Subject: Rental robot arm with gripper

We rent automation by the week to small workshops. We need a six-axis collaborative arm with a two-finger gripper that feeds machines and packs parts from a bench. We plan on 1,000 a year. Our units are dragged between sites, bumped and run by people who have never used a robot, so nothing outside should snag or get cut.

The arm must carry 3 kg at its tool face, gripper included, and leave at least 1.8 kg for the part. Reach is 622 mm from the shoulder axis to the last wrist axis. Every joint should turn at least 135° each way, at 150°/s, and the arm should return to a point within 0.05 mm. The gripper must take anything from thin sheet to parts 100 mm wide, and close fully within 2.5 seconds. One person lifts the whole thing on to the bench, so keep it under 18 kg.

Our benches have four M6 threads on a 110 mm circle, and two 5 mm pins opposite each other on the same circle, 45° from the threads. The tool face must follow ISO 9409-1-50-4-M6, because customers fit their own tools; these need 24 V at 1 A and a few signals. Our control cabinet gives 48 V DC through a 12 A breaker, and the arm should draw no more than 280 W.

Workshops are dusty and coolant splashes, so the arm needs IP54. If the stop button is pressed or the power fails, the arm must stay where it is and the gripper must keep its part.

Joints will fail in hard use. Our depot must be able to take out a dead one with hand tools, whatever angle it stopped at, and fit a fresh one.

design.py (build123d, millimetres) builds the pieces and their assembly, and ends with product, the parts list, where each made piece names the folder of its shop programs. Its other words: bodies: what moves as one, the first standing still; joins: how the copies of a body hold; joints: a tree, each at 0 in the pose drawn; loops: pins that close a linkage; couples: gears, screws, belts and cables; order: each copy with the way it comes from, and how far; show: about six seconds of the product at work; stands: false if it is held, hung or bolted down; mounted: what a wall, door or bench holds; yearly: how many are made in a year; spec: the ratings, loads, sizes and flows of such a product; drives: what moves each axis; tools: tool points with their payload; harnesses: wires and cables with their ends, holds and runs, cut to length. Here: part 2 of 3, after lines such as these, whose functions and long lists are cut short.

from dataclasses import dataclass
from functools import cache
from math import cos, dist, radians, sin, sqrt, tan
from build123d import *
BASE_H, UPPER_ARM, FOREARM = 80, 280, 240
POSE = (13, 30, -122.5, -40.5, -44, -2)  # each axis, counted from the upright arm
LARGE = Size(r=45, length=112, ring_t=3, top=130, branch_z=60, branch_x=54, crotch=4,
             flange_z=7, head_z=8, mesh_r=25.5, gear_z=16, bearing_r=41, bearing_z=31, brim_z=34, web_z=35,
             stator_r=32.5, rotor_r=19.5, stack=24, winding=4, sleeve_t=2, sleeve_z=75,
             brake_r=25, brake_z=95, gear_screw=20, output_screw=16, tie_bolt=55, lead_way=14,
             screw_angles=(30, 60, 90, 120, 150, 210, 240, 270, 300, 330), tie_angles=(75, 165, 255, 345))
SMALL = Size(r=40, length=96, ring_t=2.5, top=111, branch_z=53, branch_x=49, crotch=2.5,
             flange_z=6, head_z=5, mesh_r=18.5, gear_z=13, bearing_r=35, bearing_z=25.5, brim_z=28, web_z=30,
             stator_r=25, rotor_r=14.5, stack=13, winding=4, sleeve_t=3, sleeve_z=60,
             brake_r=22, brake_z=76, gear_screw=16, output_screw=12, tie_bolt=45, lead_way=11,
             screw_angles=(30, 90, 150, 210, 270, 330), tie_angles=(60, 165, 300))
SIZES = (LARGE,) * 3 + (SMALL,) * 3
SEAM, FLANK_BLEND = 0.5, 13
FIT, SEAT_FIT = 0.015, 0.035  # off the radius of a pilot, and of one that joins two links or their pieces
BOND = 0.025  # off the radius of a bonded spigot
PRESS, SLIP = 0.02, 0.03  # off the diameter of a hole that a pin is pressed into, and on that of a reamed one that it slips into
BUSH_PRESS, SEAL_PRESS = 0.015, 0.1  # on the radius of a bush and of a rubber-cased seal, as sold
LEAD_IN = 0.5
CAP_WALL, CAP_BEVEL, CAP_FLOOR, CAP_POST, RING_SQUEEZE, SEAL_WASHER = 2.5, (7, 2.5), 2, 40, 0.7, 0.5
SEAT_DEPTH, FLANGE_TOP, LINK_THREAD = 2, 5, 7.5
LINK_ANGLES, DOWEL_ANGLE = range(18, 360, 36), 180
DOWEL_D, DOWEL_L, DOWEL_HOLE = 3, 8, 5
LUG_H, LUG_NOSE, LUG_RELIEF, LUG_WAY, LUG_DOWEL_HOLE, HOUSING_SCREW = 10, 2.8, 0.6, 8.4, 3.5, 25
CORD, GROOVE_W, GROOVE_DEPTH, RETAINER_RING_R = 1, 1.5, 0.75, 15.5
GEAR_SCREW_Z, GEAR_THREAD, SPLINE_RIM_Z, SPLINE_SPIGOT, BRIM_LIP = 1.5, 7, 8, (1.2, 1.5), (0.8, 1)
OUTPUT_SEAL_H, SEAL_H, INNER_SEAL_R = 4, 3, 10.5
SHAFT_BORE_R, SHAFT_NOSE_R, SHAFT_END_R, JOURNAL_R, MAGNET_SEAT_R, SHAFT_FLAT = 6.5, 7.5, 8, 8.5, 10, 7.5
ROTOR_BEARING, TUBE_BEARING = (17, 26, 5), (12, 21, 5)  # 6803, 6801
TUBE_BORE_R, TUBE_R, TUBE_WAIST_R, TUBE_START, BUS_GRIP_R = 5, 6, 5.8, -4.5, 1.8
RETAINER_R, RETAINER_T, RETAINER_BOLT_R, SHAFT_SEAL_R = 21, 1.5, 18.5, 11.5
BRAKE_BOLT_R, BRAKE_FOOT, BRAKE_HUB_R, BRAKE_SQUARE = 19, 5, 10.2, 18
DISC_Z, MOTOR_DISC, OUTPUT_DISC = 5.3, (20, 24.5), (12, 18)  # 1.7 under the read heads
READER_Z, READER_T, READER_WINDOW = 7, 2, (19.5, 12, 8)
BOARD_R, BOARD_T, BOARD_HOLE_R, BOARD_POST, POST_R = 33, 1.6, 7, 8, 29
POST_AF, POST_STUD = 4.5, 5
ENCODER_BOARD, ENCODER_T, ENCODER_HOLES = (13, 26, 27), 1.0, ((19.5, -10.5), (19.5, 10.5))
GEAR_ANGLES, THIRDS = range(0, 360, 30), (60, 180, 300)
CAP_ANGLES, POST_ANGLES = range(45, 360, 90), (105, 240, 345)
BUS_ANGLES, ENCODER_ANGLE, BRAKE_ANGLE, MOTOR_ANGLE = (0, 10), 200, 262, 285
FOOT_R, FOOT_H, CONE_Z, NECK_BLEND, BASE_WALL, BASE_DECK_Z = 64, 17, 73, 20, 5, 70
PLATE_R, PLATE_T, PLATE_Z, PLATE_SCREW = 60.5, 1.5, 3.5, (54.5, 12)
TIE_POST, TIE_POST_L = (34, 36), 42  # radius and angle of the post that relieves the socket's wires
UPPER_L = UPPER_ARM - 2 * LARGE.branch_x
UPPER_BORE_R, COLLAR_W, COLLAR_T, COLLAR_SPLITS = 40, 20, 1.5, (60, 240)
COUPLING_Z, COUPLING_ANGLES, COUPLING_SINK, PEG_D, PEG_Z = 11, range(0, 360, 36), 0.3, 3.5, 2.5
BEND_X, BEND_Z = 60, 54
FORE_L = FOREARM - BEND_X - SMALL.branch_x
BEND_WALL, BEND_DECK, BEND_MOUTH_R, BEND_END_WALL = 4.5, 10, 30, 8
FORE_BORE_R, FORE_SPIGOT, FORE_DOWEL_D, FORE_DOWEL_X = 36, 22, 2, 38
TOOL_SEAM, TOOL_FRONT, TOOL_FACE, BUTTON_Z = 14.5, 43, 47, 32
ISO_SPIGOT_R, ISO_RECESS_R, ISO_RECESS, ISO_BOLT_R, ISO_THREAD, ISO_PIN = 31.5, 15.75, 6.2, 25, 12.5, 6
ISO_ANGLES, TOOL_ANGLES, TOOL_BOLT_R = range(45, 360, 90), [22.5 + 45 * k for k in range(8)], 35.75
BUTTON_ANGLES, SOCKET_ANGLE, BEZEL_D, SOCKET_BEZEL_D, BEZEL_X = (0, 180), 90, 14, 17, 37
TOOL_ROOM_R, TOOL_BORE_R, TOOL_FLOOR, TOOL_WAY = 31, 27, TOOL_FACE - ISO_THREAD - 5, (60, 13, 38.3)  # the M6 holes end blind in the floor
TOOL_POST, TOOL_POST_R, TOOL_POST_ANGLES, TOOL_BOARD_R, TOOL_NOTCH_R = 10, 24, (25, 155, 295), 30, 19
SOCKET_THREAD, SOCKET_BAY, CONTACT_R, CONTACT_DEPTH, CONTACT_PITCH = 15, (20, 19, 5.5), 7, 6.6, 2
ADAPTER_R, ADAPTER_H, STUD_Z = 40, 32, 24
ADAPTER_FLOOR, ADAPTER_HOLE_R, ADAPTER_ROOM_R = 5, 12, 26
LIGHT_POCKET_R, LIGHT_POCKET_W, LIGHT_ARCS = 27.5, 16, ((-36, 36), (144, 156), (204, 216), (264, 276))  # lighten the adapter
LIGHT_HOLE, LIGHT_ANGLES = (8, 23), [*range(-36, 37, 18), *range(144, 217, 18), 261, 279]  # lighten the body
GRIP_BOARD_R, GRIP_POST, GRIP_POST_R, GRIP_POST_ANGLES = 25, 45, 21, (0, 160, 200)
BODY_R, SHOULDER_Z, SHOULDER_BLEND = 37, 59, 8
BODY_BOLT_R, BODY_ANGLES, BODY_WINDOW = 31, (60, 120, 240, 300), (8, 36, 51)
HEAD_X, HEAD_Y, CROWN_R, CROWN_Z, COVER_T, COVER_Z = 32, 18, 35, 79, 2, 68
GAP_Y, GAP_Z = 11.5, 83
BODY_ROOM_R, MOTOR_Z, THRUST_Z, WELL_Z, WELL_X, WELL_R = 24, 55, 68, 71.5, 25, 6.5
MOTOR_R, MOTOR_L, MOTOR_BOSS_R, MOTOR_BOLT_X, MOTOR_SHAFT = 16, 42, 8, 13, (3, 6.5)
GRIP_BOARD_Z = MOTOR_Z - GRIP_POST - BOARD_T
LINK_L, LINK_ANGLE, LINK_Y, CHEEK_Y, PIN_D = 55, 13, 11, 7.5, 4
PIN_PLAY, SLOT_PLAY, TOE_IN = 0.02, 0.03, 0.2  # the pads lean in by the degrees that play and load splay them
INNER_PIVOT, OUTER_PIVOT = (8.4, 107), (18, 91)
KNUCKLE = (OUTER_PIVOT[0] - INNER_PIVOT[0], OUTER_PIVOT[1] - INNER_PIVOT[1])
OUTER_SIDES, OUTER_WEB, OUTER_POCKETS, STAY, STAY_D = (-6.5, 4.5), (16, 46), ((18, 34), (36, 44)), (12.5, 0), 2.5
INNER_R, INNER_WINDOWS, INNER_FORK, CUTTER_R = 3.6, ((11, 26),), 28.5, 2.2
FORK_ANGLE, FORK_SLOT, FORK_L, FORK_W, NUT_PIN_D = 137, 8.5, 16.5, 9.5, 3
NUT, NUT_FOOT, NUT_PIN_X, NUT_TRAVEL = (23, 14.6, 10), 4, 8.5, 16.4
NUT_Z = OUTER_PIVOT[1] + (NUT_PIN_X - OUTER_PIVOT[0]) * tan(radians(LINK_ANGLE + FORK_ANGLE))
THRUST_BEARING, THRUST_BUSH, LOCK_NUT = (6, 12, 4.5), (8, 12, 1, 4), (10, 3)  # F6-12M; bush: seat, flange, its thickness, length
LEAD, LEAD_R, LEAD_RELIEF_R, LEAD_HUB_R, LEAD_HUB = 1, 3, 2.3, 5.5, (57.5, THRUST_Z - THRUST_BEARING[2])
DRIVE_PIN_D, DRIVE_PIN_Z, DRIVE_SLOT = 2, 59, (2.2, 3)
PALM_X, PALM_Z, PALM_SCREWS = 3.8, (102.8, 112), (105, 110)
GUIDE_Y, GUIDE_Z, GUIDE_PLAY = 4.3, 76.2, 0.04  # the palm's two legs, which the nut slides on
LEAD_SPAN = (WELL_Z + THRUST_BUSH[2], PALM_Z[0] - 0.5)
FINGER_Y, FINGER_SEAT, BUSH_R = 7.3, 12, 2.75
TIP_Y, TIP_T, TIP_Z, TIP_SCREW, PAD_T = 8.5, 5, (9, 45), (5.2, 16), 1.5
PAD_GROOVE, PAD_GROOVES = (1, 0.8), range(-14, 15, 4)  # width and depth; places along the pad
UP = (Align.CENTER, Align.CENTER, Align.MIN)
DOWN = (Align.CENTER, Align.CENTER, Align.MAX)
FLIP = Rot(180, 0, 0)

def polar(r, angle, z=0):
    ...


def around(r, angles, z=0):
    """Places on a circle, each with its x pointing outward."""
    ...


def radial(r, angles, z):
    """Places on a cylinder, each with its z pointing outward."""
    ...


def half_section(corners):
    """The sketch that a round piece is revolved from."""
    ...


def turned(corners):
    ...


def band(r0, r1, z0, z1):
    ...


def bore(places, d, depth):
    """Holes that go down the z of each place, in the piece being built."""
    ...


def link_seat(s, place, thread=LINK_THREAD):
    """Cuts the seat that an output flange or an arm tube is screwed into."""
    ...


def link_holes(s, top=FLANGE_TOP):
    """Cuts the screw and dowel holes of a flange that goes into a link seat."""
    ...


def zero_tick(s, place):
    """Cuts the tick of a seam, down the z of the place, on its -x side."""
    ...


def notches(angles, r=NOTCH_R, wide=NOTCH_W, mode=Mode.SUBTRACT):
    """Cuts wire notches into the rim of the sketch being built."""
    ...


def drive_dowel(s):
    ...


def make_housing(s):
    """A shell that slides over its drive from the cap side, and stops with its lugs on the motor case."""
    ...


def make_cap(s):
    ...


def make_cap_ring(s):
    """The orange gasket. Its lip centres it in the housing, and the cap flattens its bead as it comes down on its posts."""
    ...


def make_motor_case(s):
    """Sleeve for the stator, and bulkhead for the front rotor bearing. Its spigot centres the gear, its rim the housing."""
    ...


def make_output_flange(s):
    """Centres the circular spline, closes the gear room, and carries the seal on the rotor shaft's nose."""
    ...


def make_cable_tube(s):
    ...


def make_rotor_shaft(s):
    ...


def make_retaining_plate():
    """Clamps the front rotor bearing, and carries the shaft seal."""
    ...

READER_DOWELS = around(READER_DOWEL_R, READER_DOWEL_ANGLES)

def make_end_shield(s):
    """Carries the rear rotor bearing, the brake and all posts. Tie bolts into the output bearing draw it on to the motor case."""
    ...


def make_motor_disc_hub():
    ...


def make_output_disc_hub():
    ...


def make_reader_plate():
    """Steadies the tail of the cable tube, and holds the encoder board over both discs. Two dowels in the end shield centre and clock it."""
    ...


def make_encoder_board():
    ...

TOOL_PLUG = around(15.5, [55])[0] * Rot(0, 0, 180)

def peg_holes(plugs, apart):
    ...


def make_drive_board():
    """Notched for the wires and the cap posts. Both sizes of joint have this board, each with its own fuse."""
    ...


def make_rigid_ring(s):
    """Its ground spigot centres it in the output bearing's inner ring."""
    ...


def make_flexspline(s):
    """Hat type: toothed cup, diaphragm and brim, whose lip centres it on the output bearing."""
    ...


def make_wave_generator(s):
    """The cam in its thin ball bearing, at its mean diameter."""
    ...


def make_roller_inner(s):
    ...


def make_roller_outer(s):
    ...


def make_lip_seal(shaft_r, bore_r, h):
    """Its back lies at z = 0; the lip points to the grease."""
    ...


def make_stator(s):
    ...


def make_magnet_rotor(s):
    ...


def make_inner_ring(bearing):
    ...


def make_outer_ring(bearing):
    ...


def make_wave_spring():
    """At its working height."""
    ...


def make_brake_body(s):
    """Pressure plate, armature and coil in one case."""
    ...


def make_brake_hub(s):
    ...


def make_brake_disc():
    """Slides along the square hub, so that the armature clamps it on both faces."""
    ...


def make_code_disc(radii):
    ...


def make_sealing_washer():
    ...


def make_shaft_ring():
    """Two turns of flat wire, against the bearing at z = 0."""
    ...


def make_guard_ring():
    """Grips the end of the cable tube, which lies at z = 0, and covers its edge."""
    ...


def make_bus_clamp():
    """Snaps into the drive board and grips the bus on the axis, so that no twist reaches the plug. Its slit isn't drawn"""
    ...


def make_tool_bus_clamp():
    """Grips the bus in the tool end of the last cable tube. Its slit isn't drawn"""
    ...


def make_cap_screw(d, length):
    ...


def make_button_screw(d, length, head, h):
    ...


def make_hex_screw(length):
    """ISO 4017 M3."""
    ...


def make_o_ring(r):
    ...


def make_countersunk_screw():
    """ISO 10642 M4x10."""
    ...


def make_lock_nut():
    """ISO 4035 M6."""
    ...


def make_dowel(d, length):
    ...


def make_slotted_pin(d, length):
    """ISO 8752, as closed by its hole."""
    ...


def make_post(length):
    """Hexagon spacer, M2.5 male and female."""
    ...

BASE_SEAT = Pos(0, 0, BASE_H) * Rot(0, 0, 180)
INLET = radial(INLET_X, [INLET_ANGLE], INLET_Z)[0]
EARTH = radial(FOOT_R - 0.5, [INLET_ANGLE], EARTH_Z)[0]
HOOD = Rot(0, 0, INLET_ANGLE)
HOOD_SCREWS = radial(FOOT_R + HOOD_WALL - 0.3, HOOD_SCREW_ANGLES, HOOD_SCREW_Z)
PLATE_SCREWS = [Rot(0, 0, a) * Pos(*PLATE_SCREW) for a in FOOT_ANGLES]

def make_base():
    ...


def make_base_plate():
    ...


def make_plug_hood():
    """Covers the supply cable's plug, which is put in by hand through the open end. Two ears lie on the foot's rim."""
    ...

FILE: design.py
def make_base_socket():
    """M17 panel socket with an M16 x 1.5 rear thread; its shell earths the base."""
    with BuildPart() as socket:
        revolve(half_section([(0, -13), (8, -13), (8, 0), (10.5, 0), (10.5, 3, LEAD_IN), (8.5, 3), (8.5, 13, LEAD_IN), (7, 13), (7, 4), (0, 4)]), Axis.Z)
        with Locations(*around(4.5, range(0, 360, 45), 4)):
            Cylinder(0.5, 7, align=UP)
    return socket.part


# ---------------------------------------------------------------- upper arm and forearm
def arm_tube_profile(s, bore_r, end):
    """A tube with an inner flange at its link seat; end is the outside of its far end."""
    hole, pilot, length = s.link_r - 4, s.seat_r - SEAT_FIT, end[-1][1]
    return [(hole, -SEAT_DEPTH, LEAD_IN), (pilot, -SEAT_DEPTH, LEAD_IN), (pilot, 0.2), (s.r, 0.2, 0.3), *end,
            (bore_r, length, LEAD_IN), (bore_r, FLANGE_TOP), (hole, FLANGE_TOP, LEAD_IN)]


NECK_R = LARGE.r - COLLAR_T
UPPER_PROFILE = arm_tube_profile(LARGE, UPPER_BORE_R, [(LARGE.r, UPPER_L - COLLAR_W, 0.3), (NECK_R, UPPER_L - COLLAR_W), (NECK_R, UPPER_L - 0.2)])
FORE_PROFILE = arm_tube_profile(SMALL, FORE_BORE_R, [(SMALL.r, FORE_L, 0.3)])
COUPLING_PROFILE = [(31, -SEAT_DEPTH, LEAD_IN), (LARGE.seat_r - SEAT_FIT, -SEAT_DEPTH, LEAD_IN), (LARGE.seat_r - SEAT_FIT, 0.2), (UPPER_BORE_R - SEAT_FIT, 0.2),
                    (UPPER_BORE_R - SEAT_FIT, COLLAR_W, LEAD_IN), (31, COLLAR_W, LEAD_IN)]
COUPLING_SCREWS = radial(NECK_R - COUPLING_SINK, COUPLING_ANGLES, UPPER_L - COUPLING_Z)
COLLAR_PEGS = radial(NECK_R, [a + 90 for a in COLLAR_SPLITS], UPPER_L - COLLAR_W + PEG_Z)


def make_upper_arm():
    with BuildPart() as tube:
        revolve(half_section(UPPER_PROFILE), Axis.Z)
        link_holes(LARGE)
        bore(COUPLING_SCREWS, 4.3, 5)
        with Locations(*[p * Pos(0, 0, 1) for p in COUPLING_SCREWS]):
            Cone(1.5, 5.5, 4, align=DOWN, mode=Mode.SUBTRACT)
        bore(COLLAR_PEGS, PEG_D, 5)
    return tube.part


def make_coupling_ring():
    """Screwed to the elbow's branch; the upper arm slides over it and is screwed on from the side, under the collar."""
    with BuildPart() as ring:
        revolve(half_section(COUPLING_PROFILE), Axis.Z)
        link_holes(LARGE)
        with BuildSketch(Plane.XY.offset(FLANGE_TOP)):
            notches(LINK_ANGLES, LARGE.link_r, mode=Mode.ADD)
        extrude(amount=COLLAR_W, mode=Mode.SUBTRACT)
        bore(radial(UPPER_BORE_R, COUPLING_ANGLES, COUPLING_Z), 4, 10)
    return ring.part


def make_collar_half():
    with BuildPart() as collar:
        revolve(half_section([(NECK_R + 0.05, 0.05), (LARGE.r, 0.35), (LARGE.r, COLLAR_W - 0.35), (NECK_R + 0.05, COLLAR_W - 0.05)]), Axis.Z)
        split(bisect_by=Plane.XZ.offset(-0.2), keep=Keep.BOTTOM)
        with Locations(*radial(NECK_R + 0.5, [90], PEG_Z)):
            Cone(PEG_D / 2 - 0.15, PEG_D / 2 - 0.05, 3, align=DOWN)
    return collar.part


def bend_skin(r0, r1, z0, x1, full=0.7):
    """A smooth quarter bend from a circle r0 about z, at z0, to a circle r1 about the forearm's axis, at x1."""
    arc, faces = (1, sqrt(0.5), 1), []
    for side in (1, -1):
        for inner in (1, -1):
            rows = []
            for u, v in ((inner, 0), (inner, side), (0, side)):
                x, z = r0 * u, r1 * u - BEND_Z
                rows.append([(x, r0 * v, z0), (x, r0 * v, z0 + full * (z - z0)), (x1 + full * (x - x1), r1 * v, z), (x1, r1 * v, z)])
            faces.append(Face.make_bezier_surface(rows, [[w] * 4 for w in arc]))
    rims = ShapeList(e for f in faces for e in f.edges())
    faces += [Face(Wire(rims.group_by(Axis.Z)[-1])), Face(Wire(rims.group_by(Axis.X)[-1]))]
    return Solid(Shell(faces)).fix()


BEND_END = Pos(BEND_X, 0, -BEND_Z) * Rot(0, 90, 0)
SPIGOT_R, SPIGOT_BORE_R = FORE_BORE_R - 2 * BOND, FORE_BORE_R - BEND_WALL
FORE_DOWEL = BEND_END * Pos(FORE_DOWEL_X, 0)


def bend_inside(past=0):
    with BuildPart() as inside:
        add(bend_skin(LARGE.r - BEND_WALL, SMALL.r - BEND_WALL, -BEND_DECK, BEND_X - BEND_END_WALL, 0.63))
        with Locations((0, 0, past)):
            Cylinder(BEND_MOUTH_R, BEND_DECK + past + 1, align=DOWN)
        add(BEND_END * turned(band(0, SPIGOT_BORE_R, -BEND_END_WALL - 1, FORE_SPIGOT + past)))
    return inside.part


def make_elbow_bend():
    """Its spigot is bonded into the forearm tube, up to the shoulder; a dowel clocks the two."""
    with BuildPart() as bend:
        add(bend_skin(LARGE.r, SMALL.r, 0, BEND_X))
        add(BEND_END * turned([(0, 0), (SPIGOT_R, 0), (SPIGOT_R, FORE_SPIGOT, 1), (0, FORE_SPIGOT)]))
        add(bend_inside(), mode=Mode.SUBTRACT)
        link_seat(LARGE, Location(), BEND_DECK - SEAT_DEPTH)
        zero_tick(LARGE, Rot(0, 0, 180))
        bore([FORE_DOWEL], FORE_DOWEL_D + SLIP, DOWEL_HOLE)
    return bend.part


def make_forearm():
    with BuildPart() as tube:
        revolve(half_section(FORE_PROFILE), Axis.Z)
        link_holes(SMALL)
        bore([Pos(FORE_DOWEL_X, 0, FORE_L)], FORE_DOWEL_D + SLIP, DOWEL_HOLE)
    return tube.part


# ---------------------------------------------------------------- tool head
TOOL_BASE_PROFILE = [(TOOL_BORE_R, -TOOL_SEAM - 2), (TOOL_ROOM_R - SEAT_FIT, -TOOL_SEAM - 2, LEAD_IN), (TOOL_ROOM_R - SEAT_FIT, -TOOL_SEAM),
                     (SMALL.r, -TOOL_SEAM, 0.2), (SMALL.r, 0, 0.3), (SMALL.seat_r, 0, LEAD_IN), (SMALL.seat_r, -SEAT_DEPTH), (TOOL_BORE_R, -SEAT_DEPTH)]
TOOL_FLANGE_PROFILE = [(CONTACT_R, ISO_RECESS - TOOL_FACE), (ISO_RECESS_R, ISO_RECESS - TOOL_FACE), (ISO_RECESS_R, -TOOL_FACE, LEAD_IN),
                       (ISO_SPIGOT_R, -TOOL_FACE, LEAD_IN), (ISO_SPIGOT_R, -TOOL_FRONT), (SMALL.r, -TOOL_FRONT, 0.8), (SMALL.r, -TOOL_SEAM, 0.2),
                       (TOOL_ROOM_R, -TOOL_SEAM, LEAD_IN), (TOOL_ROOM_R, -TOOL_FLOOR), (CONTACT_R, -TOOL_FLOOR)]
TOOL_SCREWS = [p * FLIP for p in around(TOOL_BOLT_R, TOOL_ANGLES, 3 - TOOL_FRONT)]
TOOL_DOWEL = Pos(TOOL_BOLT_R, 0, -TOOL_SEAM)  # clocks the flange to the tool base
BUTTONS, TOOL_SOCKET = radial(BEZEL_X, BUTTON_ANGLES, -BUTTON_Z), radial(BEZEL_X, [SOCKET_ANGLE], -BUTTON_Z)[0]


def make_tool_base():
    with BuildPart() as ring:
        revolve(half_section(TOOL_BASE_PROFILE), Axis.Z)
        link_seat(SMALL, Location())
        zero_tick(SMALL, Location())
        bore([p * FLIP for p in around(TOOL_BOLT_R, TOOL_ANGLES, -TOOL_SEAM)], 2.5, 6)
        bore([TOOL_DOWEL * FLIP], DOWEL_D - PRESS, DOWEL_HOLE)
    return ring.part


def make_tool_flange():
    long, wide, deep = TOOL_WAY
    with BuildPart() as flange:
        revolve(half_section(TOOL_FLANGE_PROFILE), Axis.Z)
        with BuildSketch(Plane.XY.offset(-deep)):
            SlotOverall(long, wide)
            SlotOverall(long, wide, rotation=90)
            with Locations((0, (long - SOCKET_BAY[1]) / 2)):
                RectangleRounded(*SOCKET_BAY)
        extrude(amount=deep - TOOL_FLOOR, mode=Mode.SUBTRACT)
        bore([p * FLIP for p in around(ISO_BOLT_R, ISO_ANGLES, -TOOL_FACE)], 6, ISO_THREAD)
        bore([TOOL_DOWEL], DOWEL_D + SLIP, DOWEL_HOLE)
        bore([Pos(-ISO_BOLT_R, 0, -TOOL_FACE) * FLIP], ISO_PIN, 6.5)
        bore([p * FLIP for p in TOOL_SCREWS], 5, 3)
        bore(TOOL_SCREWS, 2.8, TOOL_FRONT)
        bore(around(TOOL_POST_R, TOOL_POST_ANGLES, -TOOL_FLOOR), 2.5, 6)
        bore([p * FLIP for p in BUTTONS], BEZEL_D, 4)
        bore(BUTTONS, 10, 11)
        bore([TOOL_SOCKET * FLIP], SOCKET_BEZEL_D, 4)
        bore([TOOL_SOCKET], SOCKET_THREAD, 11)
    return flange.part


def make_tool_board():
    with BuildPart() as board:
        with BuildSketch():
            Circle(TOOL_BOARD_R)
            notches(range(0, 360, 90), TOOL_NOTCH_R)
        extrude(amount=BOARD_T)
        bore(around(TOOL_POST_R, TOOL_POST_ANGLES, BOARD_T), 2.7, BOARD_T)
        peg_holes([TOOL_PLUG], 7.5)
    return board.part


def make_button():
    """Sealed push button with a ring light, M10 x 0.75."""
    return turned([(0, -10), (5, -10), (5, 0), (6.7, 0), (6.7, 3.4, LEAD_IN), (5.2, 3.4), (5.2, 2.4), (4.7, 2.4), (4.7, 3.4, 0.3), (0, 3.4)])


def make_tool_socket():
    """Flush M12 socket to IEC 61076-2-101, eight contacts: M12 x 1 inside for the plug, M15 x 1 outside."""
    shell = SOCKET_THREAD / 2
    with BuildPart() as socket:
        revolve(half_section([(0, -10), (shell, -10), (shell, 0), (8.3, 0), (8.3, 2.8, 0.7), (6, 2.8), (6, -5.2), (4.1, -5.2), (4.1, 2), (0, 2)]), Axis.Z)
        bore([Pos(0, 0, 2), *around(2.75, range(0, 315, 45), 2)], 0.9, 5)
    return socket.part


CONTACT_WALL = TOOL_FACE - CONTACT_DEPTH - TOOL_WAY[2]
CONTACT_BACK = CONTACT_WALL + 1.5


def make_contact_plate():
    """Closes the tool flange. Its face, at z = 0, has a spot and three rings for a tool's spring pins."""
    r = CONTACT_R - BOND
    return turned([(0, 0), (r, 0, 0.2), (r, CONTACT_WALL), (CONTACT_R + 1.5, CONTACT_WALL), (CONTACT_R + 1.5, CONTACT_BACK), (0, CONTACT_BACK)])


# ---------------------------------------------------------------- gripper
ADAPTER_PROFILE = [(ADAPTER_HOLE_R, -4, LEAD_IN), (ISO_RECESS_R - FIT, -4, LEAD_IN), (ISO_RECESS_R - FIT, 0), (ADAPTER_R, 0, LEAD_IN), (ADAPTER_R, ADAPTER_H, 1),
                   (ADAPTER_ROOM_R, ADAPTER_H, LEAD_IN), (ADAPTER_ROOM_R, ADAPTER_FLOOR), (ADAPTER_HOLE_R, ADAPTER_FLOOR, LEAD_IN)]
BODY_PROFILE = [(BODY_ROOM_R, ADAPTER_H - 2), (ADAPTER_ROOM_R - FIT, ADAPTER_H - 2, LEAD_IN), (ADAPTER_ROOM_R - FIT, ADAPTER_H),
                (BODY_R, ADAPTER_H, 0.3), (BODY_R, CROWN_Z + CROWN_R), (THRUST_BUSH[0] / 2, CROWN_Z + CROWN_R), (THRUST_BUSH[0] / 2, THRUST_Z),
                (MOTOR_BOSS_R, THRUST_Z), (MOTOR_BOSS_R, MOTOR_Z, 0.3), (BODY_ROOM_R, MOTOR_Z)]
STUD = radial(ADAPTER_R - 0.4, [180], STUD_Z)[0]
BODY_DOWEL = Pos(0, BODY_BOLT_R, ADAPTER_H)  # clocks the body to the adapter
PIVOTS = [(side * x, z) for side in (1, -1) for x, z in (OUTER_PIVOT, INNER_PIVOT)]
NUT_PINS = [(side * NUT_PIN_X, NUT_Z) for side in (1, -1)]


def across(points, y):
    """Places at (x, z) on the plane y, each with its z pointing away from the middle."""
    return [Pos(x, y, z) * Rot(-90 if y > 0 else 90, 0, 0) for x, z in points]


def make_gripper_adapter():
    """A bare coupling, which the hand and its board come off as one. Its rear face is ISO 9409-1-50-4-M6."""
    with BuildPart() as adapter:
        revolve(half_section(ADAPTER_PROFILE), Axis.Z)
        with BuildSketch(Plane.XY.offset(ADAPTER_FLOOR)):
            for start, end in LIGHT_ARCS:
                SlotArc(Edge.make_circle(LIGHT_POCKET_R, start_angle=start, end_angle=end), LIGHT_POCKET_W)
        extrude(amount=ADAPTER_H, mode=Mode.SUBTRACT)
        bore(around(ISO_BOLT_R, ISO_ANGLES, ADAPTER_H), 11, ADAPTER_H - ADAPTER_FLOOR)
        bore(around(ISO_BOLT_R, ISO_ANGLES, ADAPTER_FLOOR), 6.6, ADAPTER_FLOOR)
        bore([Pos(0, ISO_BOLT_R) * FLIP], ISO_PIN + SLIP, ADAPTER_FLOOR + 0.5)
        bore([BODY_DOWEL], DOWEL_D - PRESS, DOWEL_HOLE)
        bore(around(BODY_BOLT_R, BODY_ANGLES, ADAPTER_H), 4, 9)
        bore([STUD * FLIP], 8, 1)
        bore([STUD], 4, 8)
    return adapter.part


def make_gripper_board():
    """Notched over the adapter's screws."""
    with BuildPart() as board:
        with BuildSketch():
            Circle(GRIP_BOARD_R)
            notches(ISO_ANGLES, ISO_BOLT_R, 11)
        extrude(amount=BOARD_T)
        bore(around(GRIP_POST_R, GRIP_POST_ANGLES, BOARD_T), 2.7, BOARD_T)
    return board.part


def make_spring_pins():
    """Four spring pins in a block under the gripper board, at their working length: 16 free, 15 on the contact plate."""
    length = GRIP_BOARD_Z + CONTACT_DEPTH
    with BuildPart() as pins:
        with Locations((1.5 * CONTACT_PITCH, 0)):
            Box(4 * CONTACT_PITCH + 0.5, 2.5, length - 4, align=DOWN)
            with GridLocations(CONTACT_PITCH, 0, 4, 1):
                Cylinder(0.7, length - 1, align=DOWN)
                Cylinder(0.45, length, align=DOWN)
    return pins.part


def head_outline(z0):
    """The gripper's head from the front: straight sides under a round crown."""
    with BuildSketch(Plane.XZ) as outline:
        with Locations((0, CROWN_Z)):
            Circle(CROWN_R)
            Rectangle(2 * CROWN_R, CROWN_Z, align=(Align.CENTER, Align.MAX))
        with Locations((0, z0)):
            Rectangle(2 * HEAD_X, CROWN_Z, align=(Align.CENTER, Align.MIN), mode=Mode.INTERSECT)
    return outline.sketch


def make_gripper_body():
    wide, sill, lintel = BODY_WINDOW
    cheek = HEAD_Y - COVER_T
    with BuildPart() as body:
        with BuildSketch(Plane.YZ) as side:
            Rectangle(2 * BODY_R + 2, SHOULDER_Z, align=(Align.CENTER, Align.MIN))
            Rectangle(2 * HEAD_Y, COVER_Z, align=(Align.CENTER, Align.MIN))
            fillet([v for v in side.vertices() if abs(v.X) == HEAD_Y and v.Y == SHOULDER_Z], SHOULDER_BLEND)
            Rectangle(2 * cheek, CROWN_Z + CROWN_R + 1, align=(Align.CENTER, Align.MIN))
        extrude(amount=BODY_R, both=True)
        extrude(head_outline(SHOULDER_Z - 1), amount=BODY_R, both=True, mode=Mode.INTERSECT)
        Cylinder(BODY_R + 1, SHOULDER_Z, align=UP)
        revolve(half_section(BODY_PROFILE), Axis.Z, mode=Mode.INTERSECT)
        with BuildSketch(Plane.XY.offset(WELL_Z)):
            RectangleRounded(2 * WELL_X, 2 * GAP_Y, WELL_R)
        extrude(amount=CROWN_Z, mode=Mode.SUBTRACT)
        with Locations((0, 0, GAP_Z)):
            Box(2 * BODY_R, 2 * GAP_Y, CROWN_Z, align=UP, mode=Mode.SUBTRACT)
        with BuildSketch(*[Plane(p) for p in radial(BODY_BOLT_R - wide / 2, BODY_ANGLES, (sill + lintel) / 2)]):
            RectangleRounded(lintel - sill, wide, CUTTER_R)
        extrude(amount=12, mode=Mode.SUBTRACT)
        bore(around(BODY_BOLT_R, BODY_ANGLES, COVER_Z), 7.5, COVER_Z - sill)
        bore(around(BODY_BOLT_R, BODY_ANGLES, sill), 4.5, 5)
        bore([p * FLIP for p in around(BODY_BOLT_R, LIGHT_ANGLES, ADAPTER_H)], *LIGHT_HOLE)
        bore([BODY_DOWEL * FLIP], DOWEL_D + SLIP, DOWEL_HOLE)
        bore([Pos(x, 0, WELL_Z) for x in (MOTOR_BOLT_X, -MOTOR_BOLT_X)], 3.4, WELL_Z - MOTOR_Z)
        bore([p * FLIP for p in around(GRIP_POST_R, GRIP_POST_ANGLES, MOTOR_Z)], 2.5, 6)
        bore(across(PIVOTS, cheek), PIN_D - PRESS, 2 * cheek)
        bore(across(NUT_PINS, cheek), PEG_D, 2 * cheek)  # the nut's pins go in here, then the covers' pegs
        for y in (cheek, -cheek):
            bore(across([(0, z) for z in PALM_SCREWS], y), 2.2, 5)
            bore(across([(0, z) for z in PALM_SCREWS], y), 4.1, 2.2)
    return body.part


def make_gripper_cover():
    cheek = HEAD_Y - COVER_T
    with BuildPart() as cover:
        extrude(Pos(0, cheek, 0) * head_outline(COVER_Z + 0.1), amount=COVER_T, dir=(0, 1, 0))
        chamfer(cover.faces().sort_by(Axis.Y)[-1].edges().sort_by(Axis.Z)[1:], 1.2)
        with Locations(*across(NUT_PINS, cheek)):
            Cone(PEG_D / 2 - 0.15, PEG_D / 2 - 0.05, cheek - GAP_Y - 0.1, align=DOWN)
    return cover.part


def make_gripper_motor():
    """Flat brushless motor with Hall sensors on a one-stage planetary gear, 8:1."""
    hole = MOTOR_SHAFT[0] + 0.03
    with BuildPart() as motor:
        revolve(half_section([(0, -MOTOR_L), (MOTOR_R, -MOTOR_L, 1), (MOTOR_R, 0), (MOTOR_BOSS_R - FIT, 0), (MOTOR_BOSS_R - FIT, 2, 0.3),
                              (hole, 2), (hole, -8), (0, -8)]), Axis.Z)
        bore([Pos(x, 0) for x in (MOTOR_BOLT_X, -MOTOR_BOLT_X)], 3, 5)
    return motor.part


def make_gripper_motor_shaft():
    r, length = MOTOR_SHAFT
    with BuildPart() as shaft:
        revolve(half_section([(0, -7.95), (r - 0.01, -7.95), (r - 0.01, length, 0.4), (0, length)]), Axis.Z)
        bore(radial(r, [0], DRIVE_PIN_Z - MOTOR_Z), DRIVE_PIN_D, 2 * r)
    return shaft.part


LEAD_SOCKET = (MOTOR_SHAFT[0] + 0.05, MOTOR_Z + MOTOR_SHAFT[1] + 0.5)
LEAD_PROFILE = [(LEAD_SOCKET[0], LEAD_HUB[0]), (LEAD_HUB_R, LEAD_HUB[0], 0.3), (LEAD_HUB_R, LEAD_HUB[1], 0.3), (LEAD_R - FIT, LEAD_HUB[1]),
                (LEAD_R - FIT, LEAD_SPAN[1], 0.6), (1.48, LEAD_SPAN[1]), (1.48, PALM_Z[0] + 4, 0.3), (0, PALM_Z[0] + 4), (0, LEAD_SOCKET[1]), LEAD_SOCKET]


def make_lead_screw():
    """The motor's cross pin drives it in a slot, which passes no thrust."""
    wide, deep = DRIVE_SLOT
    with BuildPart() as screw:
        revolve(half_section(LEAD_PROFILE), Axis.Z)
        revolve(half_section(band(LEAD_RELIEF_R, 4, LEAD_SPAN[0] - 2 * LEAD, LEAD_SPAN[0])), Axis.Z, mode=Mode.SUBTRACT)
        with Locations((0, 0, LEAD_HUB[0])):
            Box(2 * LEAD_HUB_R, wide, deep, align=UP, mode=Mode.SUBTRACT)
    return screw.part


def make_thrust_race():
    """The washer that turns with the lead screw, with the ball cage."""
    hole, r, h = THRUST_BEARING[0] / 2, THRUST_BEARING[1] / 2 - 0.1, THRUST_BEARING[2]
    return turned([(hole, 0), (r, 0), (r, 1.3), (r - 0.4, 1.3), (r - 0.4, h - 1.3), (hole + 0.5, h - 1.3), (hole + 0.5, 1.3), (hole, 1.3)])


def make_thrust_seat():
    hole, outside, h = THRUST_BEARING
    return turned(band(hole / 2 + 0.1, outside / 2, h - 1.3, h))


def make_thrust_bush():
    """Guides the lead screw; the lock nut bears on its flange when the jaws push outward."""
    seat, flange, t, length = THRUST_BUSH
    return turned([(LEAD_R, t - length), (seat / 2 + BUSH_PRESS, t - length, 0.3), (seat / 2 + BUSH_PRESS, 0), (flange / 2, 0), (flange / 2, t), (LEAD_R, t)])


def make_tip_bush():
    return turned([(1.5, 0), (2.25 + BUSH_PRESS, 0), (2.25 + BUSH_PRESS, 4, 0.2), (1.5, 4)])


def make_lead_nut():
    """About its pins. A groove in each side runs on a leg of the palm."""
    long, wide, high = NUT
    with BuildPart() as nut:
        with BuildSketch(Plane.XY.offset(-NUT_FOOT)):
            Rectangle(long, wide)
            Rectangle(2 * PALM_X + GUIDE_PLAY, wide, mode=Mode.SUBTRACT)
            Rectangle(long, 2 * GUIDE_Y - 0.2)
        extrude(amount=high)
        bore([Pos(0, 0, high - NUT_FOOT)], 2 * LEAD_R, high)
        bore(across([(x, 0) for x, _ in NUT_PINS], wide / 2), NUT_PIN_D - PRESS, wide)
    return nut.part


def make_palm():
    """Ties the cheeks together, carries the lead screw's tip, guides the nut and stops it when the jaws are open."""
    low, high = PALM_Z
    with BuildPart() as palm:
        with BuildSketch(Plane.XY.offset(GUIDE_Z)):
            Rectangle(2 * PALM_X, NUT[1])
            Rectangle(2 * PALM_X, 2 * GUIDE_Y, mode=Mode.SUBTRACT)
        extrude(amount=low - GUIDE_Z)
        with Locations((0, 0, low)):
            Box(2 * PALM_X, 2 * (GAP_Y - FIT), high - low, align=UP)
        bore([Pos(0, 0, low) * FLIP], 4.5, 6)
        for y in (GAP_Y, -GAP_Y):
            bore(across([(0, z) for z in PALM_SCREWS], y), 2, 5)
    return palm.part


def link_pockets(spans, floor):
    """Cuts between the cheeks of the link being built, from floor upward."""
    with BuildSketch(Plane.XY.offset(floor)) as pockets:
        for x0, x1 in spans:
            with Locations(((x0 + x1) / 2, 0)):
                RectangleRounded(x1 - x0, 2 * CHEEK_Y, CUTTER_R)
    extrude(pockets.sketch, amount=40, mode=Mode.SUBTRACT)


LINK_EYES = ((0, PIN_D + PIN_PLAY), (LINK_L, PIN_D))  # for a dowel, and for a hinge pin that is under size


def link_eyes():
    for x, d in LINK_EYES:
        bore(across([(x, 0)], LINK_Y), d, 2 * LINK_Y)


def outer_link_outline(slot=True):
    """The link along x from its pivot, and the fork that the nut's pin runs in."""
    (low, high), (u, v, _) = OUTER_SIDES, polar(1, FORK_ANGLE)
    prongs = [(FORK_L * u + half * v, FORK_L * v - half * u) for half in (FORK_W / 2, -FORK_W / 2)]
    with BuildSketch(Plane.XZ) as outline:
        Polygon((LINK_L + 5, low), (LINK_L + 5, high), ((high * u + FORK_W / 2) / v, high), *prongs, ((low * u - FORK_W / 2) / v, low), align=None)
        fillet([corner for corner in outline.vertices() if corner.X > 0], 3.5)
        if slot:
            with Locations(*around(FORK_SLOT + 10, [FORK_ANGLE])):
                SlotCenterToCenter(20, NUT_PIN_D + SLOT_PLAY, mode=Mode.SUBTRACT)
    return outline.sketch


def make_outer_link():
    with BuildPart() as link:
        extrude(outer_link_outline(), amount=LINK_Y, both=True)
        link_pockets([(-25, OUTER_WEB[0]), (OUTER_WEB[1], LINK_L + 15)], OUTER_SIDES[0])
        link_pockets(OUTER_POCKETS, OUTER_SIDES[0] + 2)
        link_eyes()
        bore(across([STAY], LINK_Y), STAY_D - PRESS, 2 * LINK_Y)
    return link.part


def inner_link_outline():
    with BuildSketch(Plane.XZ) as outline:
        with Locations((LINK_L / 2, 0)):
            SlotCenterToCenter(LINK_L, 2 * INNER_R)
    return outline.sketch


def make_inner_link():
    with BuildPart() as link:
        extrude(inner_link_outline(), amount=LINK_Y, both=True)
        link_pockets([*INNER_WINDOWS, (INNER_FORK, LINK_L + 15)], -INNER_R)
        link_eyes()
    return link.part


def finger_outline():
    """About the inner link's pin; x points outward."""
    with BuildSketch(Plane.XZ) as outline:
        Polygon((-4.8, -2), (6, -21), (15.5, -21), (10, FINGER_SEAT), (0, FINGER_SEAT), (0, 7), (-4.8, 3), align=None)
        fillet([v for v in outline.vertices() if v.Y < FINGER_SEAT], 3.5)
    return outline.sketch


def make_finger():
    with BuildPart() as finger:
        extrude(finger_outline(), amount=FINGER_Y, both=True)
        bore(across([(0, 0), KNUCKLE], FINGER_Y), 2 * BUSH_R, 2 * FINGER_Y)
        bore([Pos(TIP_SCREW[0], 0, FINGER_SEAT)], 4, 7.2)
    return finger.part


def fingertip_outline():
    """The blade, and the block for the screw."""
    low, high = TIP_Z
    with BuildSketch(Plane.XZ) as outline:
        Polygon(((high - low) * tan(radians(TOE_IN)) - TIP_T, low), (10, low), (10, 20), (0, 24), (-1.5, high), (-TIP_T, high), align=None)
        fillet(outline.vertices().sort_by_distance((0, 24, 0))[0], 3.5)
    return outline.sketch


def make_fingertip():
    x, z = TIP_SCREW
    with BuildPart() as tip:
        extrude(fingertip_outline(), amount=TIP_Y, both=True)
        with Locations((10, 0, FINGER_SEAT)):
            Box(20, 2 * TIP_Y, 5, align=DOWN, mode=Mode.SUBTRACT)  # leaves a lip that bears on the finger
        bore([Pos(x, 0, z) * FLIP], 7.5, 12)
        bore([Pos(x, 0, z)], 4.5, z - FINGER_SEAT)
    return tip.part


def make_finger_pad():
    """Grooved across its face, so that coolant can leave the grip."""
    wide, deep = PAD_GROOVE
    with BuildPart() as pad:
        with BuildSketch():
            RectangleRounded(TIP_Z[1] - TIP_Z[0], 2 * TIP_Y, 1)
        extrude(amount=PAD_T)
        with Locations(*[(x, 0, PAD_T) for x in PAD_GROOVES]):
            Box(wide, 2 * TIP_Y + 1, deep, align=DOWN, mode=Mode.SUBTRACT)
    return pad.part


CLIP_Z = -2 * LINK_Y - 0.1  # DIN 6799 groove 3.2
LINK_PIN_R = (PIN_D - PIN_PLAY) / 2
LINK_PIN_PROFILE = [(0, CLIP_Z - 1.9), (LINK_PIN_R, CLIP_Z - 1.9, 0.3), (LINK_PIN_R, 0), (3.25, 0), (3.25, 1.2, 0.4), (0, 1.2)]


def make_link_pin():
    with BuildPart() as pin:
        revolve(half_section(LINK_PIN_PROFILE), Axis.Z)
        revolve(half_section(band(1.6, 3, CLIP_Z - 0.65, CLIP_Z)), Axis.Z, mode=Mode.SUBTRACT)
    return pin.part


def make_clip():
    with BuildPart() as clip:
        with BuildSketch():
            Circle(3.5)
            Circle(1.6, mode=Mode.SUBTRACT)
            Rectangle(4, 2.7, align=(Align.MIN, Align.CENTER), mode=Mode.SUBTRACT)
        extrude(amount=0.6)
    return clip.part


def make_finger_bush():
    return turned(band(PIN_D / 2, BUSH_R + BUSH_PRESS, -14, 0))


# ---------------------------------------------------------------- places
def chain(pose):
    """From the base out: the places of the six housings, of their outputs, and of the forearm tube."""
    turn = [Rot(0, 0, angle) for angle in pose]
    h1 = BASE_SEAT * turn[0]
    h2 = h1 * LARGE.branch * turn[1]
    h3 = h2 * Pos(UPPER_ARM, 0, 0) * Rot(0, 0, 180)
    bend = h3 * Rot(0, 0, 180) * turn[2]
    forearm = bend * BEND_END * Pos(0, 0, FORE_L) * FLIP
    h4 = forearm * SMALL.branch.inverse()
    h5 = h4 * turn[3] * SMALL.branch.inverse()
    h6 = h5 * turn[4] * SMALL.branch.inverse()
    return [h1, h2, h3, h4, h5, h6], [BASE_SEAT, h1 * LARGE.branch, bend, h4 * turn[3], h5 * turn[4], h6 * turn[5]], forearm


HOUSINGS, OUTPUTS, FORE = chain(POSE)
UPPER, COUPLING, BEND, TOOL = HOUSINGS[1] * LARGE.branch, HOUSINGS[2] * LARGE.branch, OUTPUTS[2], OUTPUTS[5]
TUBE_SEATS = [(UPPER, LARGE), (COUPLING, LARGE), (FORE, SMALL)]
SEATS = [*zip(OUTPUTS, SIZES), *TUBE_SEATS]
GRIP = TOOL * Rot(0, 0, -90) * Pos(0, 0, -TOOL_FACE) * FLIP
SIDES = [GRIP, GRIP * Rot(0, 0, 180)]
REACH = polar(LINK_L, LINK_ANGLE)
OUTER_LINKS, INNER_LINKS = ([side * Pos(x, 0, z) * Rot(0, -LINK_ANGLE, 0) for side in SIDES] for x, z in (OUTER_PIVOT, INNER_PIVOT))
FINGERS = [side * Pos(INNER_PIVOT[0] + REACH[0], 0, INNER_PIVOT[1] + REACH[1]) for side in SIDES]
KNUCKLES = [(side * (x + REACH[0]), z + REACH[1]) for side in (1, -1) for x, z in (OUTER_PIVOT, INNER_PIVOT)]
TOOL_BOARD = TOOL * Pos(0, 0, TOOL_POST - TOOL_FLOOR)

CONTACTS = TOOL * Pos(0, 0, CONTACT_DEPTH - TOOL_FACE)
GRIP_BOARD = GRIP * Pos(0, 0, GRIP_BOARD_Z)
PAD = Pos(-TIP_T, 0, TIP_Z[1]) * Rot(0, -TOE_IN, 0) * Pos(0, 0, (TIP_Z[0] - TIP_Z[1]) / 2) * Rot(0, -90, 0)


def sized(make, size, frames=HOUSINGS, z=0):
    """A copy of a piece in each joint of one size."""
    piece = make(size)
    return [frame * Pos(0, 0, z) * piece for frame, s in zip(frames, SIZES) if s is size]


def each_joint(piece, places, frames=HOUSINGS, size=None):
    """Copies of a piece at places(size) in every joint."""
    return [frame * place * piece for frame, s in zip(frames, SIZES) if size in (None, s) for place in places(s)]


def level(z, angle=0):
    return [Pos(0, 0, z) * Rot(0, 0, angle)]


def gear_screws(s):
    return [p * FLIP for p in around(s.gear_bolt_r, GEAR_ANGLES, GEAR_SCREW_Z)]


def output_screws(s):
    return around(s.link_r, LINK_ANGLES, s.head_z)


def tie_bolts(s):
    return around(s.bolt_r, s.tie_angles, s.shield_z)


def reader_dowels(s):
    return [Pos(0, 0, s.shield_z - DOWEL_HOLE) * p for p in READER_DOWELS]


def brim_rings(s):
    """One on each face of the flexspline's brim."""
    return level(s.brim_z + GROOVE_DEPTH / 2) + level(s.bearing_z - GROOVE_DEPTH / 2)


def spread(piece, frame, places):
    return [frame * place * piece for place in places]


def on_each(piece, frames, place=Location()):
    return [frame * place * piece for frame in frames]


if __name__ == "__main__":
    dowel, half_in = make_dowel(DOWEL_D, DOWEL_L), Pos(0, 0, -DOWEL_L / 2)
    assembly = Compound(children=[
        Location() * make_base(),  # Base-1
        Pos(0, 0, PLATE_Z - PLATE_T) * make_base_plate(),  # Base plate-1
        *on_each(make_button_screw(3, 8, 5.7, 1.65), PLATE_SCREWS, Pos(0, 0, PLATE_Z - PLATE_T) * FLIP),  # Base plate screw
        INLET * make_base_socket(),  # Base socket-1
        HOOD * make_plug_hood(),  # Plug hood-1
        *spread(make_button_screw(3, 8, 5.7, 1.65), HOOD, HOOD_SCREWS),  # Hood screw
        Pos(polar(*TIE_POST, BASE_DECK_Z)) * FLIP * make_post(TIE_POST_L),  # Tie post-1
        *on_each(make_cap_screw(4, 6), [EARTH, GRIP * STUD]),  # Earth screw
        *sized(make_housing, LARGE),  # Large housing
        *sized(make_housing, SMALL),  # Small housing
        *sized(make_cap_ring, LARGE, z=LARGE.length),  # Large cap ring
        *sized(make_cap_ring, SMALL, z=SMALL.length),  # Small cap ring
        *sized(make_cap, LARGE, z=LARGE.length + LARGE.ring_t),  # Large cap
        *sized(make_cap, SMALL, z=SMALL.length + SMALL.ring_t),  # Small cap
        *sized(make_motor_case, LARGE),  # Large motor case
        *sized(make_motor_case, SMALL),  # Small motor case
        *sized(make_output_flange, LARGE, OUTPUTS),  # Large output flange
        *sized(make_output_flange, SMALL, OUTPUTS),  # Small output flange
        *sized(make_cable_tube, LARGE, OUTPUTS),  # Large cable tube
        *sized(make_cable_tube, SMALL, OUTPUTS),  # Small cable tube
        *sized(make_rigid_ring, LARGE, OUTPUTS),  # Large circular spline
        *sized(make_rigid_ring, SMALL, OUTPUTS),  # Small circular spline
        *sized(make_roller_inner, LARGE, OUTPUTS),  # Large output bearing inner
        *sized(make_roller_inner, SMALL, OUTPUTS),  # Small output bearing inner
        *sized(make_roller_outer, LARGE),  # Large output bearing outer
        *sized(make_roller_outer, SMALL),  # Small output bearing outer
        *sized(make_flexspline, LARGE),  # Large flexspline
        *sized(make_flexspline, SMALL),  # Small flexspline
        *sized(make_wave_generator, LARGE),  # Large wave generator
        *sized(make_wave_generator, SMALL),  # Small wave generator
        *sized(lambda s: make_lip_seal(s.drive_r, s.seal_r, OUTPUT_SEAL_H), LARGE, z=SEAM),  # Large output seal
        *sized(lambda s: make_lip_seal(s.drive_r, s.seal_r, OUTPUT_SEAL_H), SMALL, z=SEAM),  # Small output seal
        *each_joint(make_o_ring(LARGE.brim_ring_r), brim_rings, size=LARGE),  # Large brim O-ring
        *each_joint(make_o_ring(SMALL.brim_ring_r), brim_rings, size=SMALL),  # Small brim O-ring
        *sized(lambda s: make_o_ring(s.flange_ring_r), LARGE, OUTPUTS, LARGE.flange_z - GROOVE_DEPTH / 2),  # Large flange O-ring
        *sized(lambda s: make_o_ring(s.flange_ring_r), SMALL, OUTPUTS, SMALL.flange_z - GROOVE_DEPTH / 2),  # Small flange O-ring
        *each_joint(make_o_ring(RETAINER_RING_R), lambda s: level(s.web_z + GROOVE_DEPTH / 2)),  # Retainer O-ring
        *sized(make_rotor_shaft, LARGE),  # Large rotor shaft
        *sized(make_rotor_shaft, SMALL),  # Small rotor shaft
        *sized(make_stator, LARGE),  # Large stator
        *sized(make_stator, SMALL),  # Small stator
        *sized(make_magnet_rotor, LARGE),  # Large rotor
        *sized(make_magnet_rotor, SMALL),  # Small rotor
        *sized(make_end_shield, LARGE),  # Large end shield
        *sized(make_end_shield, SMALL),  # Small end shield
        *sized(make_brake_body, LARGE, z=LARGE.shield_z),  # Large brake
        *sized(make_brake_body, SMALL, z=SMALL.shield_z),  # Small brake
        *sized(make_brake_hub, LARGE, z=LARGE.shield_z + 1),  # Large brake hub
        *sized(make_brake_hub, SMALL, z=SMALL.shield_z + 1),  # Small brake hub
        *each_joint(make_brake_disc(), lambda s: level(s.shield_z + 1.5), size=LARGE),  # Large brake disc
        *each_joint(make_brake_disc(), lambda s: level(s.shield_z + 1.5), size=SMALL),  # Small brake disc
        *each_joint(make_inner_ring(ROTOR_BEARING), lambda s: level(s.web_z) + level(s.rear_z)),  # Rotor bearing inner
        *each_joint(make_outer_ring(ROTOR_BEARING), lambda s: level(s.web_z) + level(s.rear_z)),  # Rotor bearing outer
        *each_joint(make_inner_ring(TUBE_BEARING), lambda s: level(s.reader_z)),  # Tube bearing inner
        *each_joint(make_outer_ring(TUBE_BEARING), lambda s: level(s.reader_z)),  # Tube bearing outer
        *each_joint(make_shaft_ring(), lambda s: level(s.web_z)),  # Shaft ring
        *each_joint(make_retaining_plate(), lambda s: level(s.web_z)),  # Retaining plate
        *each_joint(make_lip_seal(JOURNAL_R, SHAFT_SEAL_R, SEAL_H), lambda s: [Pos(0, 0, s.web_z - 1) * FLIP]),  # Shaft seal
        *each_joint(make_lip_seal(SHAFT_NOSE_R, INNER_SEAL_R, SEAL_H), lambda s: level(s.inner_seal_z), OUTPUTS),  # Inner seal
        *each_joint(make_wave_spring(), lambda s: level(s.shield_z - 2)),  # Wave spring
        *each_joint(make_motor_disc_hub(), lambda s: level(s.brake_z)),  # Motor disc hub
        *each_joint(make_output_disc_hub(), lambda s: level(s.brake_z)),  # Output disc hub
        *each_joint(make_code_disc(MOTOR_DISC), lambda s: level(s.disc_z)),  # Motor encoder disc
        *each_joint(make_code_disc(OUTPUT_DISC), lambda s: level(s.disc_z)),  # Output encoder disc
        *each_joint(make_reader_plate(), lambda s: level(s.reader_z)),  # Reader plate
        *each_joint(make_encoder_board(), lambda s: level(s.reader_z + READER_T, ENCODER_ANGLE)),  # Encoder board
        *each_joint(make_drive_board(), lambda s: level(s.board_z), size=LARGE),  # Large drive board
        *each_joint(make_drive_board(), lambda s: level(s.board_z), size=SMALL),  # Small drive board
        *each_joint(make_guard_ring(), lambda s: [Pos(0, 0, TUBE_START) * FLIP]),  # Cable guard ring
        *each_joint(make_bus_clamp(), lambda s: level(s.board_z)),  # Bus clamp
        TOOL * Pos(0, 0, TUBE_START) * make_tool_bus_clamp(),  # Tool bus clamp-1
        *each_joint(make_post(LARGE.reader_z - LARGE.shield_z), lambda s: around(POST_R, POST_ANGLES, s.shield_z), size=LARGE),  # Large reader post
        *each_joint(make_post(SMALL.reader_z - SMALL.shield_z), lambda s: around(POST_R, POST_ANGLES, s.shield_z), size=SMALL),  # Small reader post
        *each_joint(make_post(CAP_POST), lambda s: around(s.cap_screw_r, CAP_ANGLES, s.shield_z)),  # Cap post
        *each_joint(make_post(BOARD_POST), lambda s: around(POST_R, POST_ANGLES, s.reader_z + READER_T)),  # Board post
        *each_joint(make_cap_screw(3, LARGE.gear_screw), gear_screws, OUTPUTS, LARGE),  # Large gear screw
        *each_joint(make_cap_screw(3, SMALL.gear_screw), gear_screws, OUTPUTS, SMALL),  # Small gear screw
        *each_joint(make_hex_screw(LARGE.output_screw), output_screws, OUTPUTS, LARGE),  # Large output screw
        *each_joint(make_hex_screw(SMALL.output_screw), output_screws, OUTPUTS, SMALL),  # Small output screw
        *each_joint(make_cap_screw(3, HOUSING_SCREW), lambda s: around(s.bolt_r, s.screw_angles, s.lug_z)),  # Housing screw
        *each_joint(make_cap_screw(3, LARGE.tie_bolt), tie_bolts, size=LARGE),  # Large tie bolt
        *each_joint(make_cap_screw(3, SMALL.tie_bolt), tie_bolts, size=SMALL),  # Small tie bolt
        *each_joint(dowel, lambda s: [drive_dowel(s) * Pos(0, 0, -DOWEL_HOLE)]),  # Drive dowel
        *each_joint(make_dowel(DOWEL_D, LARGE.reader_dowel), reader_dowels, size=LARGE),  # Large reader dowel
        *each_joint(make_dowel(DOWEL_D, SMALL.reader_dowel), reader_dowels, size=SMALL),  # Small reader dowel
        *each_joint(make_button_screw(2.5, 6, 4.7, 1.4), lambda s: [p * FLIP for p in around(RETAINER_BOLT_R, THIRDS, s.web_z - RETAINER_T)]),  # Retainer screw
        *each_joint(make_cap_screw(2.5, 10), lambda s: around(BRAKE_BOLT_R, THIRDS, s.shield_z + BRAKE_FOOT)),  # Brake screw
        *each_joint(make_cap_screw(2, 3), lambda s: [Rot(0, 0, ENCODER_ANGLE) * Pos(x, y, s.reader_z + READER_T + ENCODER_T) for x, y in ENCODER_HOLES]),  # Reader screw
        *each_joint(make_sealing_washer(), lambda s: around(s.cap_screw_r, CAP_ANGLES, s.washer_z)),  # Sealing washer
        *each_joint(make_cap_screw(2.5, 6), lambda s: around(s.cap_screw_r, CAP_ANGLES, s.washer_z + SEAL_WASHER)),  # Cap screw
        *each_joint(make_cap_screw(2.5, 6), lambda s: around(POST_R, POST_ANGLES, s.board_z + BOARD_T)),  # Board screw
        *spread(make_cap_screw(2.5, 6), GRIP_BOARD, [p * FLIP for p in around(GRIP_POST_R, GRIP_POST_ANGLES)]),  # Board screw
        *spread(make_cap_screw(2.5, 6), TOOL_BOARD, around(TOOL_POST_R, TOOL_POST_ANGLES, BOARD_T)),  # Board screw
        *[seat * p * make_cap_screw(3, 12) for seat, s in TUBE_SEATS for p in around(s.link_r, LINK_ANGLES, FLANGE_TOP)],  # Link screw
        *[seat * p * half_in * dowel for seat, s in SEATS for p in around(s.link_r, [DOWEL_ANGLE], -SEAT_DEPTH)],  # Seat dowel
        UPPER * make_upper_arm(),  # Upper arm tube-1
        COUPLING * make_coupling_ring(),  # Coupling ring-1
        *spread(make_countersunk_screw(), UPPER, COUPLING_SCREWS),  # Coupling screw
        *spread(make_collar_half(), UPPER, around(0, COLLAR_SPLITS, UPPER_L - COLLAR_W)),  # Collar half
        BEND * make_elbow_bend(),  # Elbow bend-1
        BEND * FORE_DOWEL * half_in * make_dowel(FORE_DOWEL_D, DOWEL_L),  # Forearm dowel-1
        FORE * make_forearm(),  # Forearm tube-1
        TOOL * make_tool_base(),  # Tool base-1
        TOOL * TOOL_DOWEL * half_in * dowel,  # Tool head dowel-1
        TOOL * make_tool_flange(),  # Tool flange-1
        *spread(make_cap_screw(2.5, 30), TOOL, TOOL_SCREWS),  # Tool head screw
        *spread(make_button(), TOOL, BUTTONS),  # Button
        TOOL * TOOL_SOCKET * make_tool_socket(),  # Tool socket-1
        CONTACTS * make_contact_plate(),  # Contact plate-1
        *spread(make_post(TOOL_POST), TOOL, around(TOOL_POST_R, TOOL_POST_ANGLES, -TOOL_FLOOR)),  # Tool board post
        TOOL_BOARD * make_tool_board(),  # Tool board-1
        GRIP * Pos(0, ISO_BOLT_R, -6) * make_dowel(ISO_PIN, 10),  # Adapter dowel-1
        GRIP * make_gripper_adapter(),  # Gripper adapter-1
        *spread(make_cap_screw(6, 16), GRIP, around(ISO_BOLT_R, ISO_ANGLES, ADAPTER_FLOOR)),  # Adapter screw
        GRIP_BOARD * make_gripper_board(),  # Gripper board-1
        GRIP_BOARD * make_spring_pins(),  # Spring pin block-1
        *spread(make_post(GRIP_POST), GRIP, [p * FLIP for p in around(GRIP_POST_R, GRIP_POST_ANGLES, MOTOR_Z)]),  # Gripper board post
        GRIP * BODY_DOWEL * half_in * dowel,  # Body dowel-1
        GRIP * make_gripper_body(),  # Gripper body-1
        *spread(make_cap_screw(4, 12), GRIP, around(BODY_BOLT_R, BODY_ANGLES, BODY_WINDOW[1])),  # Body screw
        *on_each(make_gripper_cover(), SIDES),  # Gripper cover
        GRIP * Pos(0, 0, MOTOR_Z) * make_gripper_motor(),  # Gripper motor-1
        GRIP * Pos(0, 0, MOTOR_Z) * make_gripper_motor_shaft(),  # Gripper motor shaft-1
        *on_each(make_cap_screw(3, 20), SIDES, Pos(MOTOR_BOLT_X, 0, WELL_Z)),  # Motor screw
        GRIP * make_lead_screw(),  # Lead screw-1
        GRIP * radial(-5, [0], DRIVE_PIN_Z)[0] * make_slotted_pin(DRIVE_PIN_D, 10),  # Drive pin-1
        GRIP * Pos(0, 0, LEAD_HUB[1]) * make_thrust_race(),  # Thrust bearing race-1
        GRIP * Pos(0, 0, LEAD_HUB[1]) * make_thrust_seat(),  # Thrust bearing seat-1
        GRIP * Pos(0, 0, WELL_Z) * make_thrust_bush(),  # Thrust bush-1
        GRIP * Pos(0, 0, LEAD_SPAN[0] + 0.03) * make_lock_nut(),  # Lock nut-1
        GRIP * Pos(0, 0, NUT_Z) * make_lead_nut(),  # Lead nut-1
        *spread(make_dowel(NUT_PIN_D, 2 * LINK_Y), GRIP, [p * FLIP for p in across(NUT_PINS, LINK_Y)]),  # Nut pin
        GRIP * make_palm(),  # Palm-1
        GRIP * Pos(0, 0, PALM_Z[0]) * make_tip_bush(),  # Tip bush-1
        *[side * p * make_cap_screw(2, 6) for side in SIDES for p in across([(0, z) for z in PALM_SCREWS], HEAD_Y - COVER_T - 2.2)],  # Palm screw
        *spread(make_dowel(PIN_D, 30), GRIP, [p * FLIP for p in across(PIVOTS, 15)]),  # Pivot pin
        *on_each(make_outer_link(), OUTER_LINKS),  # Outer link
        *on_each(make_dowel(STAY_D, 2 * LINK_Y), OUTER_LINKS, across([STAY], LINK_Y)[0] * FLIP),  # Stay pin
        *on_each(make_inner_link(), INNER_LINKS),  # Inner link
        *on_each(make_finger(), FINGERS),  # Finger
        *spread(make_finger_bush(), GRIP, across(KNUCKLES, 7)),  # Knuckle bush
        *spread(make_link_pin(), GRIP, across(KNUCKLES, LINK_Y)),  # Knuckle pin
        *spread(make_clip(), GRIP, [p * Pos(0, 0, CLIP_Z - 0.62) for p in across(KNUCKLES, LINK_Y)]),  # Knuckle clip
        *on_each(make_fingertip(), FINGERS),  # Fingertip
        *on_each(make_cap_screw(4, 10), FINGERS, Pos(TIP_SCREW[0], 0, TIP_SCREW[1])),  # Tip screw
        *on_each(make_finger_pad(), FINGERS, PAD),  # Finger pad
    ])


# ---------------------------------------------------------------- pieces
WHITE, BLACK, BRIGHT = "#f2f2f2 paint", "#333333 anodised aluminium", "aluminium"
ALU, HARD_ALU = "aluminium 6061-T6", "aluminium 7075-T6"
BRAKE_WATTS = {LARGE: 6, SMALL: 4}


def made(name, material, finish, **more):
    return {name: {"folder": name.lower().replace(" ", "_"), "material": material, "finish": finish, **more}}


def unit(name, bought, grams, finish="steel", material="steel", **more):
    return {name: {"bought": bought, "grams": grams, "finish": finish, "material": material, **more}}


def tapped(d, pitch, mouths, depth):
    return [{"male": False, "d": d, "pitch": pitch, "from": list(p.position), "to": list((p * Pos(0, 0, -depth)).position)} for p in mouths]


def post(name, length):
    stud = {"male": True, "d": 2.5, "pitch": 0.45, "from": [0, 0, 0], "to": [0, 0, -POST_STUD]}
    return unit(name, f"hexagon spacer M2.5 x {length}, male and female", round(0.135 * length, 1), "zinc steel",
                threads=[stud, *tapped(2.5, 0.45, level(length), 5.5)])


def o_ring(r):
    return {"bought": f"ORING {2 * r - CORD:g}x{CORD}", "material": "rubber NBR"}
